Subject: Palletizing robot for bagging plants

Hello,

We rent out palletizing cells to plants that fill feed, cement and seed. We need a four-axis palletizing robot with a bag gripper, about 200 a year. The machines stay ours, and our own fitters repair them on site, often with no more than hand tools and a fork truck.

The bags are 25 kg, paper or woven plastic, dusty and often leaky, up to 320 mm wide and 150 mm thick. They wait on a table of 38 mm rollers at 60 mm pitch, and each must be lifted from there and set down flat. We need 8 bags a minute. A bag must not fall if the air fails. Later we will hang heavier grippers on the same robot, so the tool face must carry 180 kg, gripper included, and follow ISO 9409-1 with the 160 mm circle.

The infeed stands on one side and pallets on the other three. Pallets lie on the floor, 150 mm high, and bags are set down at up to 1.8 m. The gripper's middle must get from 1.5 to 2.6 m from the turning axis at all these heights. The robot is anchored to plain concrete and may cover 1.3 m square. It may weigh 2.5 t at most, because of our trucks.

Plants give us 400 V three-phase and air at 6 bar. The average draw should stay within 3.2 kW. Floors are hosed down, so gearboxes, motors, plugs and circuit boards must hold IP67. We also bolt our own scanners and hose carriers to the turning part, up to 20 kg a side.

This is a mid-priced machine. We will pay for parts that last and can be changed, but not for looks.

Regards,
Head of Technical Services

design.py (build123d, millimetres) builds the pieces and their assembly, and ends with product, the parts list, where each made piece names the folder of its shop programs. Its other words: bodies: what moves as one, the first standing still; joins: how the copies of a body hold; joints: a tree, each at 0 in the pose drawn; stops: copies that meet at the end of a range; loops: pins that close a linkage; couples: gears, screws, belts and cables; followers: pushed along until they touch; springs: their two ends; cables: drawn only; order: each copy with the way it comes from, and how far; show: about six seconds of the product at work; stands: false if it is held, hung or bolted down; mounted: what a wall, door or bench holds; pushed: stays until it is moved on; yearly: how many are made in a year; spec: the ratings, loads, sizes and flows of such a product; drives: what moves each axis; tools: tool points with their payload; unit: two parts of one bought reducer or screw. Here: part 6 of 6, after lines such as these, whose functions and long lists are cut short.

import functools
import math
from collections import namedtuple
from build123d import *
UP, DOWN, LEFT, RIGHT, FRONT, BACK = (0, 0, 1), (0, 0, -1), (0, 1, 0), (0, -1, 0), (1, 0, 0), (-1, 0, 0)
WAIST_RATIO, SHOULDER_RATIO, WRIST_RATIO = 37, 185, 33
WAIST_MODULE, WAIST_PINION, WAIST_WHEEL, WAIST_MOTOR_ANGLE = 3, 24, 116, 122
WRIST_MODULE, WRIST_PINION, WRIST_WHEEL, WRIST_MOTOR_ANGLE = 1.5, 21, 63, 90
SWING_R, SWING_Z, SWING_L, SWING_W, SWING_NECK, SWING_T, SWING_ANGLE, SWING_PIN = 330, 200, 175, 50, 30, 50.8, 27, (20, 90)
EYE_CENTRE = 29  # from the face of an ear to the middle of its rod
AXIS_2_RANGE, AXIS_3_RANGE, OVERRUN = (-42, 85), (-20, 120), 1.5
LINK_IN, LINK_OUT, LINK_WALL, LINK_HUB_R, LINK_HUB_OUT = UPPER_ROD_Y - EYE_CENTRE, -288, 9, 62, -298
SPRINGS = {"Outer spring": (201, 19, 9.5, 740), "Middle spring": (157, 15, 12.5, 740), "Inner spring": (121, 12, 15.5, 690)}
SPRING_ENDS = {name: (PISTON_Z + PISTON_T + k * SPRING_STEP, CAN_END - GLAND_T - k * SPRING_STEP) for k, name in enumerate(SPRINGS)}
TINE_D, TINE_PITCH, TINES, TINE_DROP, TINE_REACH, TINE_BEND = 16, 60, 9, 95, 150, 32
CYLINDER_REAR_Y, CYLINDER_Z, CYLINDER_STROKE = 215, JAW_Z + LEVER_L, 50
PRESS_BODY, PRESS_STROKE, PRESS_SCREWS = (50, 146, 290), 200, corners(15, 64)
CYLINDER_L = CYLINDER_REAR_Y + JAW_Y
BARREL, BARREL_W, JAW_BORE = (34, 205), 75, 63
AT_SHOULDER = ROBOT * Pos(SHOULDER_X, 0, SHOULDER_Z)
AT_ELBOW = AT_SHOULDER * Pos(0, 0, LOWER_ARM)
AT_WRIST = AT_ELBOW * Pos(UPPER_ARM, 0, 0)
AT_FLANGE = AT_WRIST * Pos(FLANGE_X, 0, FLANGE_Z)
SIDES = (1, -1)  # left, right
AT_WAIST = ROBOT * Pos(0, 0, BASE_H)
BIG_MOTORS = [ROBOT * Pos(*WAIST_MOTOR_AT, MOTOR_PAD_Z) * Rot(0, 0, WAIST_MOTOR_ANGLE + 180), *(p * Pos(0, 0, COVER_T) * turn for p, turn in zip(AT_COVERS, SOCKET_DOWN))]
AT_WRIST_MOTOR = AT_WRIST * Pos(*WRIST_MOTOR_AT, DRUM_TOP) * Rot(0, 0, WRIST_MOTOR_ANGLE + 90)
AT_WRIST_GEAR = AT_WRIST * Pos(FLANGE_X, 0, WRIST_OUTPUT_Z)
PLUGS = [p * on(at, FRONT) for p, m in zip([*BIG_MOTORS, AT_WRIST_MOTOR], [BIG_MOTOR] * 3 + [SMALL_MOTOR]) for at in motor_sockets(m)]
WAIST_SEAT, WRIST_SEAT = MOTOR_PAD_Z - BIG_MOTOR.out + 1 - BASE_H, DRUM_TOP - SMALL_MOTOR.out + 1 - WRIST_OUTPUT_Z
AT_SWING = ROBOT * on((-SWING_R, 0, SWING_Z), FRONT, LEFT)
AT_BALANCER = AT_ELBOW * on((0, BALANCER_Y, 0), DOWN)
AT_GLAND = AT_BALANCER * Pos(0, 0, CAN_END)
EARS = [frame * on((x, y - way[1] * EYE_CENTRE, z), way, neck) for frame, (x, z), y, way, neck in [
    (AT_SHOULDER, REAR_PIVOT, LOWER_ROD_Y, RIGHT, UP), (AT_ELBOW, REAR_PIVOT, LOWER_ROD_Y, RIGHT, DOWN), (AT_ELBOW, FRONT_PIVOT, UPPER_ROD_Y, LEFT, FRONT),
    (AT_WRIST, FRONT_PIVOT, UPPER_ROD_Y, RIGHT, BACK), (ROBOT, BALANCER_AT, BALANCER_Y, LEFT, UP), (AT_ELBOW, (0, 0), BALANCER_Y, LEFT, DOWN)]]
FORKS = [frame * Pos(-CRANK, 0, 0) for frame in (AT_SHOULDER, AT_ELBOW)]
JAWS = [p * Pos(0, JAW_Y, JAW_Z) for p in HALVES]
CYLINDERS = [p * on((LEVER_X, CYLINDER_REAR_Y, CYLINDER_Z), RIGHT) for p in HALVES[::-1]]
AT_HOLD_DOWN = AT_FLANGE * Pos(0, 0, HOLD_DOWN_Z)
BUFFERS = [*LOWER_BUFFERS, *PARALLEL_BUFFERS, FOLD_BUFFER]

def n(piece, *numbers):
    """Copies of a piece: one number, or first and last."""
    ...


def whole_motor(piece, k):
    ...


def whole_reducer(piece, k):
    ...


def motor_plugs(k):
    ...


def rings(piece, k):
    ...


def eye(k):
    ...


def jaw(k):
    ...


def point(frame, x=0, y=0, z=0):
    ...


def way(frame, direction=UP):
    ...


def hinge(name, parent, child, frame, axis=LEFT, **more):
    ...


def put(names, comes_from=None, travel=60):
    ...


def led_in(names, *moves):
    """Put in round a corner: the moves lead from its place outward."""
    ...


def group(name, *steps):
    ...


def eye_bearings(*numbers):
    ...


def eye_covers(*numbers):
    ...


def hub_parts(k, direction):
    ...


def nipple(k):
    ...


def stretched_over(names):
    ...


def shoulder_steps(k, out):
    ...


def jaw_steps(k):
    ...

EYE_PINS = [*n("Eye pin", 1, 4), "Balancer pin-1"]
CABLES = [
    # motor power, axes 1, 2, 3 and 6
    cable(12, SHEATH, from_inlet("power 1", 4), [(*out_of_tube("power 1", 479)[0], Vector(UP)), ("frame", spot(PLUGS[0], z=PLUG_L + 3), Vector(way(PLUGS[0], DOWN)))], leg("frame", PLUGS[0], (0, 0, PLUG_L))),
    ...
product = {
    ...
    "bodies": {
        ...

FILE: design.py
        **{f"jaw {k}": jaw(k) for k in (1, 2)},
        **{f"cylinder {k}": [f"Jaw cylinder-{k}", f"Cable clip-{k}", f"Clevis screw-{2 * k - 1}", f"Clevis nut-{2 * k - 1}"] for k in (1, 2)},
        **{f"ram {k}": [f"Jaw cylinder rod-{k}", f"Clevis screw-{2 * k}", f"Clevis nut-{2 * k}"] for k in (1, 2)},
        "hold-down": ["Hold-down rod-1", "Hold-down plate-1", *n("Hold-down plate screw with thread lock", 1, 2)],
    },
    "joins": [
        # Screws whose holes lead into oil or into the left cheek also have thread sealant
        # MIG fillet and butt welds
        *([a, b, "weld"] for k in (1, 2, 3, 4) for a, b in ((f"Pedestal foot-{k}", f"Lower leg-{k}"), (f"Lower leg-{k}", f"Upper leg-{k}"), (f"Upper leg-{k}", "Pedestal deck-1"))),
        *([post, plate_, "weld"] for post in n("Pedestal post", 1, 8) for plate_ in ("Pedestal deck-1", "Pedestal seat-1")),
        *([f"Rod eye-{k + 1}", bar, "weld"] for k, bar in enumerate(["Lower levelling rod-1"] * 2 + ["Upper levelling rod-1"] * 2 + ["Piston rod-1", "Balancer lid-1"])),
        ["Balancer lid-1", "Balancer can-1", "weld"], ["Balancer gland-1", "Balancer can-1", "weld"], ["Adapter flange-1", "Adapter column-1", "weld"], ["Adapter column-1", "Mount plate-1", "weld"],
        *([part, f"Rod eye-{k}", "press"] for k in range(1, 7) for part in eye(k)[1:]),
        *([pin, ear, "press"] for pin, ear in zip(EYE_PINS, ["Frame-1", "Triangular link-1", "Triangular link-1", "Wrist housing-1", "Frame-1"])),
        *([f"{piece}-{k + 1}", hub, "press"] for k, hub in enumerate(["Upper arm-1"] * 2 + ["Wrist housing-1"] * 2 + ["Triangular link-1"] * 2) for piece in ("Pivot bearing outer ring", "Pivot seal")[:1 + (k < 5)]),
        *([part, "Parallel rod-1", "press"] for part in n("Rod bearing outer ring", 1, 2) + n("Rod seal", 1, 2) + n("Pivot seal", 6, 7)), *([pin, "Frame-1", "press"] for pin in (*n("Stop pin", 1, 2), "Waist stop pin-1")),
        ["Stop buffer-1", "Waist stop pin-1", "glue"], ["Piston guide band-1", "Balancer piston-1", "glue"],
        ["Hub bearing outer ring-1", "Lower arm-1", "press"], ["Hub bearing inner ring-1", "Parallel arm-1", "glue"], ["Wrist tube-1", "Wrist housing-1", "glue"],  # glue: retaining compound
        ["Pivot cap-1", "Triangular link-1", "press"], ["Pivot cap-2", "Upper arm-1", "press"], ["Pivot cap-3", "Upper arm-1", "press"],
        ["Waist pinion-1", "Motor rotor-1", "press"], *([f"Shoulder reducer input-{k}", f"Motor rotor-{k + 1}", "press"] for k in (1, 2)),
        ["Cable tube seal-1", "Waist reducer carrier-1", "press"], ["Guide bush-1", "Balancer gland-1", "press"], ["Wrist tube seal-1", "Wrist reducer carrier-1", "press"], ["Adapter dowel-1", "Adapter flange-1", "press"],
        *([pin, "Pedestal seat-1", "press"] for pin in ("Locating pin-1", "Diamond pin-1")), ["Swinging stop pin-1", "Base-1", "press"], ["Turning disk dowel-1", "Turning disk-1", "press"],
        *([f"Output dowel-{k + 1}", casting, "press"] for k, casting in enumerate(["Base-1", "Lower arm-1"])),
        *([pin, "Wrist housing-1", "press"] for pin in n("Tab pin", 1, 2)), ["Rod wiper-1", "Balancer gland-1", "press"], ["Rotary union stator-1", "Wrist tube-1", "glue"], ["Door gasket-1", "Box door-1", "glue"],
        *([button, "Brake release board-1", "solder"] for button in n("Brake release button", 1, 4)),
        *([seal, "Frame-1", "press"] for seal in ("Motor cable seal-1", "Port seal-1", "Port grommet-1")), ["Motor cable seal-2", "Oval cover-1", "press"],
        ["Box cable seal-1", "Connector box-1", "press"], ["Cable tube clamp-1", "Cable tube-1", "press"], ["Wrist tube clamp-1", "Wrist tube-1", "press"], ["Harness clamp-1", "Lower arm-1", "press"], ["Harness clamp-2", "Upper arm-1", "press"],
        *([nut, "Connector plate-1", "press"] for nut in n("Clinch nut M6", 1, 4) + n("Clinch nut M4", 5, 8)), *([nut, "Gripper shelf-1", "press"] for nut in n("Clinch nut M6", 5, 6)),
        *([nut, "Connector box-1", "press"] for nut in n("Clinch nut M6", 7, 10)),
        *([part, "Control box-1", "press"] for part in ("Grommet-1", *n("Clinch nut M4", 1, 4), *n("Clinch nut M5", 1, 2))), *([f"Cable clip-{k}", f"Jaw cylinder-{k}", "glue"] for k in (1, 2)),
        *([f"Jaw bearing outer ring-{k}", f"Bearing block-{k}", "press"] for k in (1, 2, 3, 4)),
        *([f"Cross pin-{k}", f"Jaw shaft-{(k + 3) // 4}", "press"] for k in range(1, 9)), *([f"Tine pin-{k + 1}", f"Tine bar-{k // TINES + 1}", "press"] for k in range(2 * TINES)),
        *([f"Clevis bush-{2 * k - 1}", f"Cylinder hanger-{3 - k}", "press"] for k in (1, 2)), *([f"Clevis bush-{2 * k}", f"Jaw lever-{k}", "press"] for k in (1, 2)),
    ],
    "joints": [
        hinge("axis 1", "ground", "frame", AT_WAIST, UP, range=[-180, 180]),  # the buffer meets the swinging stop 1.5 degrees further on
        hinge("swinging stop", "ground", "swinging stop", AT_SWING, FRONT, range=[-SWING_ANGLE, SWING_ANGLE]),
        hinge("axis 2", "frame", "lower arm", AT_SHOULDER, range=AXIS_2_RANGE, after={"axis 3": 20}),  # the controller also keeps the arms 20 to 160 degrees apart, and a buffer 2 degrees further on
        hinge("axis 3", "frame", "parallel arm", AT_SHOULDER, range=AXIS_3_RANGE, after={"axis 2": 50}),
        hinge("elbow", "lower arm", "upper arm", AT_ELBOW),
        hinge("parallel rod", "parallel arm", "parallel rod", FORKS[0]),
        hinge("link", "lower arm", "link", AT_ELBOW * Pos(0, (LINK_IN + LINK_HUB_OUT) / 2, 0)),
        hinge("lower rod", "frame", "lower rod", EARS[0] * Pos(0, 0, EYE_CENTRE)),
        hinge("upper rod", "link", "upper rod", EARS[2] * Pos(0, 0, EYE_CENTRE)),
        hinge("wrist", "upper arm", "wrist", AT_WRIST),
        hinge("axis 6", "wrist", "tool", AT_WRIST_GEAR, UP, range=[-300, 300]),
        hinge("balancer eye", "frame", "piston", EARS[4] * Pos(0, 0, EYE_CENTRE)),
        {"name": "balancer stroke", "type": "slide", "on": "piston", "moves": "balancer", "at": point(AT_GLAND), "axis": UP, "range": [0, 340]},
        hinge("centre gear", "frame", "centre gear", AT_WAIST * Pos(0, 0, WAIST_SEAT), UP),
        *(hinge(f"rotor {k + 1}", "frame", f"rotor {k + 1}", frame, axis) for k, (frame, axis) in enumerate(zip(BIG_MOTORS, (UP, LEFT, LEFT)))),
        hinge("wrist gear", "wrist", "wrist gear", AT_WRIST_GEAR * Pos(0, 0, WRIST_SEAT), UP),
        hinge("rotor 6", "wrist", "rotor 6", AT_WRIST_MOTOR, UP),
        *(joint for k, (shaft, cylinder) in enumerate(zip(JAWS, CYLINDERS), 1) for joint in (
            hinge(f"jaw {k}", "tool", f"jaw {k}", shaft, way(shaft, FRONT)), hinge(f"cylinder {k}", "tool", f"cylinder {k}", cylinder, FRONT),
            {"name": f"jaw stroke {k}", "type": "slide", "on": f"cylinder {k}", "moves": f"ram {k}", "at": point(cylinder, z=BARREL[1]), "axis": way(cylinder, DOWN), "range": [0, CYLINDER_STROKE]})),
        {"name": "hold-down", "type": "slide", "on": "tool", "moves": "hold-down", "at": point(AT_HOLD_DOWN, z=60), "axis": DOWN, "range": [0, PRESS_STROKE]},
    ],
    "stops": [{"joint": "swinging stop", "at": s * SWING_ANGLE, "between": ["Swinging stop-1", "Base-1"]} for s in SIDES],
    "followers": [{"joint": "swinging stop", "between": ["Swinging stop-1", "Stop buffer-1"], "pushed": True}],
    "loops": [
        {"between": ["parallel rod", "upper arm"], "at": point(FORKS[1]), "axis": LEFT},
        *({"between": pair, "at": point(EARS[k], z=EYE_CENTRE), "axis": LEFT} for k, pair in ((1, ["lower rod", "link"]), (3, ["upper rod", "wrist"]), (5, ["balancer", "lower arm"]))),
        *({"between": [f"ram {k}", f"jaw {k}"], "at": point(CYLINDERS[k - 1], z=CYLINDER_L), "axis": FRONT} for k in (1, 2)),
    ],
    "couples": [
        {"follows": "centre gear", "drive": "axis 1", "ratio": WAIST_RATIO, "between": ["Waist reducer input-1", "Waist reducer carrier-1"], "unit": True},
        {"follows": "rotor 1", "drive": "centre gear", "ratio": -WAIST_WHEEL / WAIST_PINION, "between": ["Waist pinion-1", "Centre gear-1"]},
        *({"follows": f"rotor {k + 1}", "drive": f"axis {k + 1}", "ratio": SHOULDER_RATIO, "between": [f"Shoulder reducer input-{k}", f"Shoulder reducer carrier-{k}"], "unit": True} for k in (1, 2)),
        {"follows": "wrist gear", "drive": "axis 6", "ratio": -WRIST_RATIO, "between": ["Wrist reducer input-1", "Wrist reducer carrier-1"], "unit": True},
        {"follows": "rotor 6", "drive": "wrist gear", "ratio": -WRIST_WHEEL / WRIST_PINION, "between": ["Wrist pinion-1", "Wrist gear-1"]},
    ],
    "springs": [{"copy": f"{name}-1", "from": ["piston", point(AT_BALANCER, z=top)], "to": ["balancer", point(AT_BALANCER, z=foot)]} for name, (top, foot) in SPRING_ENDS.items()],
    "drives": [
        # Motor and gearing alone; the balancer's springs add up to 7000 N m on axis 2.
        {"joint": "axis 1", "by": ["Motor stator-1", "Motor rotor-1"], "rated": 4500, "peak": 12000, "speed": 130, "brake": True},
        *({"joint": f"axis {k}", "by": [f"Motor stator-{k}", f"Motor rotor-{k}"], "rated": 4900, "peak": 12500, "speed": 130, "brake": True} for k in (2, 3)),
        {"joint": "axis 6", "by": ["Wrist motor stator-1", "Wrist motor rotor-1"], "rated": 380, "peak": 1100, "speed": 300, "brake": True},
        *({"joint": f"jaw stroke {k}", "by": [f"Jaw cylinder-{k}", f"Jaw cylinder rod-{k}"], "rated": 1680, "peak": 1870, "speed": 100} for k in (1, 2)),
        {"joint": "hold-down", "by": ["Hold-down cylinder-1", "Hold-down rod-1"], "rated": 360, "peak": 480, "speed": 400},
    ],
    "tools": [{"on": "Turning disk-1", "at": point(AT_FLANGE), "payload_kg": 180}],
    "cables": CABLES,
    "order": [
        # The four gearboxes are filled with oil through their plugs at the end
        put(n("Pedestal foot", 1, 4)), put(n("Lower leg", 1, 4), UP), put(n("Upper leg", 1, 4), UP), put("Pedestal deck-1", UP), put(n("Pedestal post", 1, 8), UP), put("Pedestal seat-1", UP),
        put(["Locating pin-1", "Diamond pin-1"], UP, 40),
        group("waist reducer", put(whole_reducer("Waist", 1)), put("Cable tube seal-1", DOWN, 40), put("Oil plug-10", DOWN, 20), put("Centre gear-1", UP, 30), put(n("Centre gear screw", 1, 6), UP, 40), put("Waist O-ring-1", UP, 20)),
        group("turret", put("Frame-1"), put("Stop pin-1", RIGHT), put("Stop pin-2", LEFT), put("Waist stop pin-1", DOWN), put("Stop buffer-1", DOWN, 70), put("Port seal-1", RIGHT, 25), put("Port grommet-1", LEFT, 25), put("Eye pin-1", RIGHT), put("Balancer pin-1", LEFT), put("@waist reducer", DOWN), put(n("Waist ring screw", 1, 24), DOWN, 130)),
        put("Base-1", UP), put(n("Base washer", 1, 8), UP, 200), put(n("Base bolt", 1, 8), UP, 260), put("Swinging stop-1", UP, 100), put("Swinging stop pin-1", BACK, 100), put("Output dowel-1", UP, 30),
        put("@turret", UP), put(n("Waist output screw", 1, 18), DOWN, 500),
        group("cable tube", put("Cable tube-1"), stretched_over(["Cable tube O-ring-1"])), put("@cable tube", UP, 240), put(n("Cable tube screw", 1, 4), UP, 20), put("Cable tube clamp-1", UP, 30), put("Oil plug-7", UP, 20),
        group("waist motor", put(whole_motor("Motor", 1)), put("Waist pinion-1", DOWN, 40), put("Motor O-ring-1", DOWN, 70), put("Motor lid-1", UP, 20), put(n("Motor lid screw", 1, 4), UP, 20), put(motor_plugs(1), way(PLUGS[0]), 30)),
        put("@waist motor", UP, 80), put(n("Motor screw", 1, 4), UP, 270),
        group("arms", put("Lower arm-1"), put("Harness clamp-1", UP, 30), put("Hub shoulder ring-1", RIGHT, 40), put(rings("Hub bearing", 1), RIGHT, 40), put("Parallel arm-1", RIGHT, 40), *(put(f"Buffer-{k + 1}", direction, 20) for k, (_, direction) in enumerate(BUFFERS)),
              put("Locking sleeve-1", RIGHT, 50), put("Locking bolt-1", RIGHT, 65), put("Locking sleeve-2", LEFT, 50), put("Locking bolt-2", LEFT, 65)),
        put("@arms", UP, 700), *shoulder_steps(1, LEFT), *shoulder_steps(2, RIGHT),
        group("upper arm", put("Upper arm-1"), put("Harness clamp-2", DOWN, 45), nipple(1), *hub_parts(1, LEFT), put("Elbow sleeve-1", RIGHT, 170), *hub_parts(2, RIGHT)),
        put("@upper arm", UP, 200), put("Elbow shaft-1", LEFT, 460),
        group("parallel rod", put("Parallel rod-1"), nipple(4), nipple(5), put(n("Shoulder ring", 7, 8), RIGHT), *(put(rings("Rod bearing", k), RIGHT) for k in (1, 2)), put(n("Pivot seal", 6, 7), RIGHT, 20), put(n("Rod seal", 1, 2), LEFT, 20),
              put(["Pivot spacer-7", "Pivot spacer-9"], LEFT, 20), put(["Pivot spacer-8", "Pivot spacer-10"], RIGHT, 20)),
        put("@parallel rod", BACK, 200), put(n("Rod pin", 1, 2), LEFT, 140), put(n("Pivot locknut", 1, 2), RIGHT, 20),
        group("wrist reducer", put(whole_reducer("Wrist", 1)), put("Wrist gear-1", UP, 20), put(n("Wrist gear screw", 1, 6), UP, 20), stretched_over(["Wrist O-ring-1"]), put("Wrist tube seal-1", DOWN, 20), put("Wrist drain plug-1", LEFT, 20)),
        group("wrist motor", put(whole_motor("Wrist motor", 1)), put("Wrist pinion-1", DOWN, 30), put("Pinion washer-1", DOWN, 10), put("Pinion screw with thread lock-1", DOWN, 20),
              put("Wrist motor O-ring-1", DOWN, 40), put(motor_plugs(4), BACK, 30)),
        group("turning disk", put("Turning disk-1"), put("Turning disk dowel-1", UP, 20)),
        group("wrist", put("Wrist housing-1"), nipple(3), put("Eye pin-4", RIGHT), *hub_parts(3, LEFT), put("Wrist sleeve-1", RIGHT, 110), *hub_parts(4, RIGHT), put("@wrist reducer", DOWN, 40), put(n("Wrist case screw", 1, 12), DOWN), put("Wrist tube-1", UP, 110),
              put("Wrist tube clamp-1", UP, 20), put(n("Oil plug", 8, 9), UP, 20), put("@wrist motor", UP, 40), put(n("Wrist motor screw", 1, 4), UP, 200), put("@turning disk", DOWN, 20), put(n("Turning disk screw", 1, 9), DOWN),
              put(["Rotary union stator-1", "Rotary union rotor-1"], DOWN, 60), put("Rotary union screw-1", DOWN, 80), put("Calibration tab-1", RIGHT, 20), put("Tab screw-1", RIGHT, 30), put(n("Tab pin", 1, 2), RIGHT, 30)),
        put("@wrist", FRONT, 200), put("Cone washer-1", LEFT, 40), put("Cone washer-2", RIGHT, 40), put("Wrist shaft-1", LEFT, 260), put("Pivot locknut-4", RIGHT, 30), put("Pivot cap-2", LEFT, 20), put("Pivot cap-3", RIGHT, 20),
        group("upper rod", put("Upper levelling rod-1"), put("Rod eye-3", BACK, 30), put("Rod eye-4", FRONT, 30), *eye_bearings(3, 4)),
        put("@upper rod", RIGHT), *eye_covers(4),
        group("link", put("Triangular link-1"), nipple(2), put("Eye pin-2", RIGHT), put("Eye pin-3", LEFT), *hub_parts(5, LEFT), put("Link sleeve-1", RIGHT, 100), put("Shoulder ring-6", RIGHT, 70), put(rings("Pivot bearing", 6), RIGHT)),
        put("Pivot spacer-6", RIGHT, 160), put("@link", RIGHT, 160), put("Pivot locknut-3", RIGHT, 30), put("Pivot cap-1", RIGHT, 20), *eye_covers(3),
        group("lower rod", put("Lower levelling rod-1"), put("Rod eye-1", DOWN, 30), put("Rod eye-2", UP, 30), *eye_bearings(1, 2)),
        put("@lower rod", RIGHT), *eye_covers(1, 2),
        group("balancer can", put("Balancer can-1"), put("Balancer gland-1", DOWN, 50), put("Guide bush-1", UP, 720), put("Rod wiper-1", DOWN, 20)),
        group("balancer lid", put("Balancer lid-1"), put("Rod eye-6", UP, 30)),
        group("piston", put("Balancer piston-1"), put("Piston guide band-1", UP, 20)),
        # A press holds the springs until the piston's nut is on, and then draws the rod out, so that piston and springs lie clear of the lid's weld
        group("balancer", put("Piston rod-1"), put("Rod eye-5", DOWN, 30), put("@balancer can", UP, 700), *(put(f"{name}-1", UP, 680) for name in reversed(SPRINGS)), put("@piston", UP),
              put("Eye locknut-7", UP, 40), put("@balancer lid", UP, 20), put(n("Jack screw", 1, 2), UP, 40), put(n("Jack nut", 1, 2), UP, 30), *eye_bearings(5, 6)),
        # With the arm upright, the jack screws set the eyes to the distance of their pins. Once the eyes' nuts are on, they are backed off and locked.
        put("@balancer", LEFT), *eye_covers(5, 6),
        # The boards are plugged in while the cover stands off on their service loops; the battery then slides out sideways between the spacers.
        group("boards", put("Board cover-1"), put(n("Brake release button", 1, 4), RIGHT, 30), put(n("Button nut", 1, 4), LEFT, 20), put("Button guard-1", LEFT, 20), put(n("Button guard screw", 1, 2), RIGHT, 40),
              put("Battery pack-1", RIGHT, 20), put(n("Board spacer", 1, 8), RIGHT, 20), put(n("Board screw", 1, 10), LEFT, 20), put(["Measurement board-1", "Brake release board-1"], RIGHT, 20), put(n("Board screw", 11, 18), RIGHT, 20)),
        put("Cover gasket-1", LEFT, 20), put("@boards", LEFT, 200), put(n("Cover screw", 1, 10), LEFT, 20), put("Motor cable seal-1", LEFT, 20),
        put("Oval cover-1", RIGHT, 20), put(n("Cover screw", 11, 12), RIGHT, 20), put("Motor cable seal-2", RIGHT, 20),
        *(step for k, out in ((1, LEFT), (2, RIGHT)) for step in (put([f"Lower bracket-{k}", f"Upper bracket-{k}"], out, 20), put([*n("Lower bracket screw", 2 * k - 1, 2 * k), f"Upper bracket screw-{k}"], out, 170))),
        group("connector box", put("Connector box-1"), put(n("Clinch nut M6", 7, 10), DOWN, 10)),
        put("@connector box", BACK), put(n("Connector box screw", 1, 4), BACK, 20), put("Earth terminal-1", BACK, 20), put("Earth screw-1", BACK, 20),
        group("connector plate", put("Connector plate-1"), put(n("Clinch nut M6", 1, 2), LEFT, 10), put(n("Clinch nut M6", 3, 4), RIGHT, 10), put(n("Clinch nut M4", 5, 8), FRONT, 10),
              put(["Power socket-1", *n("Signal socket", 1, 2), "Air inlet-1"], BACK, 30), put(n("Power socket screw", 1, 4), BACK, 40), put([*n("Signal socket nut", 1, 2), "Air inlet nut-1"], FRONT, 30)),
        put("@connector plate", BACK, 200), put(n("Connector plate screw", 1, 2), RIGHT, 20), put(n("Connector plate screw", 3, 4), LEFT, 20),
        # The harness is led to its sockets through the hatch, and clamped last.
        led_in("Box cable seal-1", [-60, 0, 0], [0, 0, 180]), put("Box lid-1", UP, 25), put(n("Box lid screw", 1, 4), UP, 20),
        group("control box", put("Control box-1"), put(["Grommet-1", *n("Clinch nut M5", 1, 2)], LEFT, 20), put(n("Clinch nut M4", 1, 2), BACK, 10), put(n("Clinch nut M4", 3, 4), FRONT, 10),
              put("Bus socket-1", LEFT, 30), put("Bus socket nut-1", RIGHT, 30)),

        group("gripper frame", put(n("Gripper beam", 1, 2)), put("End plate-1", LEFT, 20), put("End plate-2", RIGHT, 20), put(n("End plate screw", 1, 2), LEFT, 30), put(n("End plate screw", 3, 4), RIGHT, 30),
              put(n("Gripper shelf", 1, 2), UP, 20), put(n("Clinch nut M6", 5, 6), DOWN, 10), put(n("Cylinder hanger", 1, 2), DOWN, 60), put("Clevis bush-1", FRONT, 20), put("Clevis bush-3", BACK, 20),
              put(n("Hanger screw with thread lock", 1, 4), UP, 25), put("@control box", UP, 20), put(n("Shelf washer", 1, 8), DOWN, 10), put(n("Shelf screw", 1, 8), DOWN, 65),
              put(n("Shelf nut", 1, 4), UP, 20), led_in(n("Shelf nut", 5, 8), [0, 0, 20], [0, -200, 0]), put("Valve block-1", UP, 20), put(n("Valve block screw", 1, 2), UP, 40),
              put("Signal module-1", RIGHT, 160), put(n("Signal module screw", 1, 2), RIGHT, 160),
              *(step for k, inward, out in ((1, FRONT, BACK), (2, BACK, FRONT)) for step in (
                  put([f"Jaw cylinder-{k}", f"Jaw cylinder rod-{k}"], DOWN, 120), put(f"Cable clip-{k}", UP, 20), put(f"Clevis screw-{2 * k - 1}", inward), put(f"Clevis nut-{2 * k - 1}", out, 20)))),
        *jaw_steps(1), *jaw_steps(2),
        group("door", put("Box door-1"), put("Door gasket-1", LEFT, 30), put("Door lock-1", RIGHT, 20), put("Door lock nut-1", LEFT, 20)),
        # The gripper is built and tried on the bench; four screws, the bus plug and the air coupling join it to the robot.
        group("gripper", put("Mount plate-1"), put("Adapter column-1", UP, 20), put("Adapter flange-1", UP, 20), put("Adapter dowel-1", UP, 30),
              put(["Hold-down cylinder-1", "Hold-down rod-1"], DOWN, 30), put(n("Hold-down cylinder screw", 1, 4), UP, 45),
              put("Bag sensor-1", DOWN, 50), put("Bag sensor nut-1", UP, 30),
              put("@gripper frame", DOWN, 600), put(n("Beam screw", 1, 4), UP, 85), put(n("Beam washer", 1, 4), DOWN, 20), put(n("Beam nut", 1, 4), DOWN, 20),
              put("@jaw 1", DOWN, 200), put("@jaw 2", DOWN, 200), put(n("Bearing block screw", 1, 8), UP, 95),
              *(led_in(f"Clevis {part}-{2 * k}", [x * s, 0, 0], [0, 300 * s, 0]) for k, s in ((1, 1), (2, -1)) for part, x in (("screw", 54), ("nut", -17))),
              put("Hold-down plate-1", DOWN, 70), put(n("Hold-down plate screw with thread lock", 1, 2), DOWN, 20),
              put("@door", RIGHT, 40), put(n("Door screw", 1, 2), BACK, 12), put(n("Door screw", 3, 4), FRONT, 12)),
        put("@gripper", DOWN, 70), put(n("Adapter washer", 1, 4), DOWN, 220), put(n("Adapter screw", 1, 4), DOWN, 220),
    ],
    "show": [
        {"move": {"axis 1": 35, "axis 2": 12, "axis 3": 50, "axis 6": 55, "jaw stroke 1": CYLINDER_STROKE, "jaw stroke 2": CYLINDER_STROKE}, "seconds": 1.3},
        {"move": {"jaw stroke 1": 0, "jaw stroke 2": 0, "hold-down": 170}, "seconds": 0.6},
        {"move": {"axis 1": -10, "axis 2": 5, "axis 3": 15, "axis 6": 10}, "seconds": 0.9},
        {"move": {"axis 1": -60, "axis 2": 42, "axis 3": 38, "axis 6": -30}, "seconds": 1.2},
        {"move": {"jaw stroke 1": CYLINDER_STROKE, "jaw stroke 2": CYLINDER_STROKE, "hold-down": 0}, "seconds": 0.6},
        {"move": {"axis 1": 0, "axis 2": 0, "axis 3": 0, "axis 6": 0, "jaw stroke 1": 0, "jaw stroke 2": 0}, "seconds": 1.4},
    ],
    "stands": False,
    "mounted": n("Pedestal foot", 1, 4),
    "spec": {"grams": 2200000, "volts": 400, "watts": 3200, "ip": 67},
}
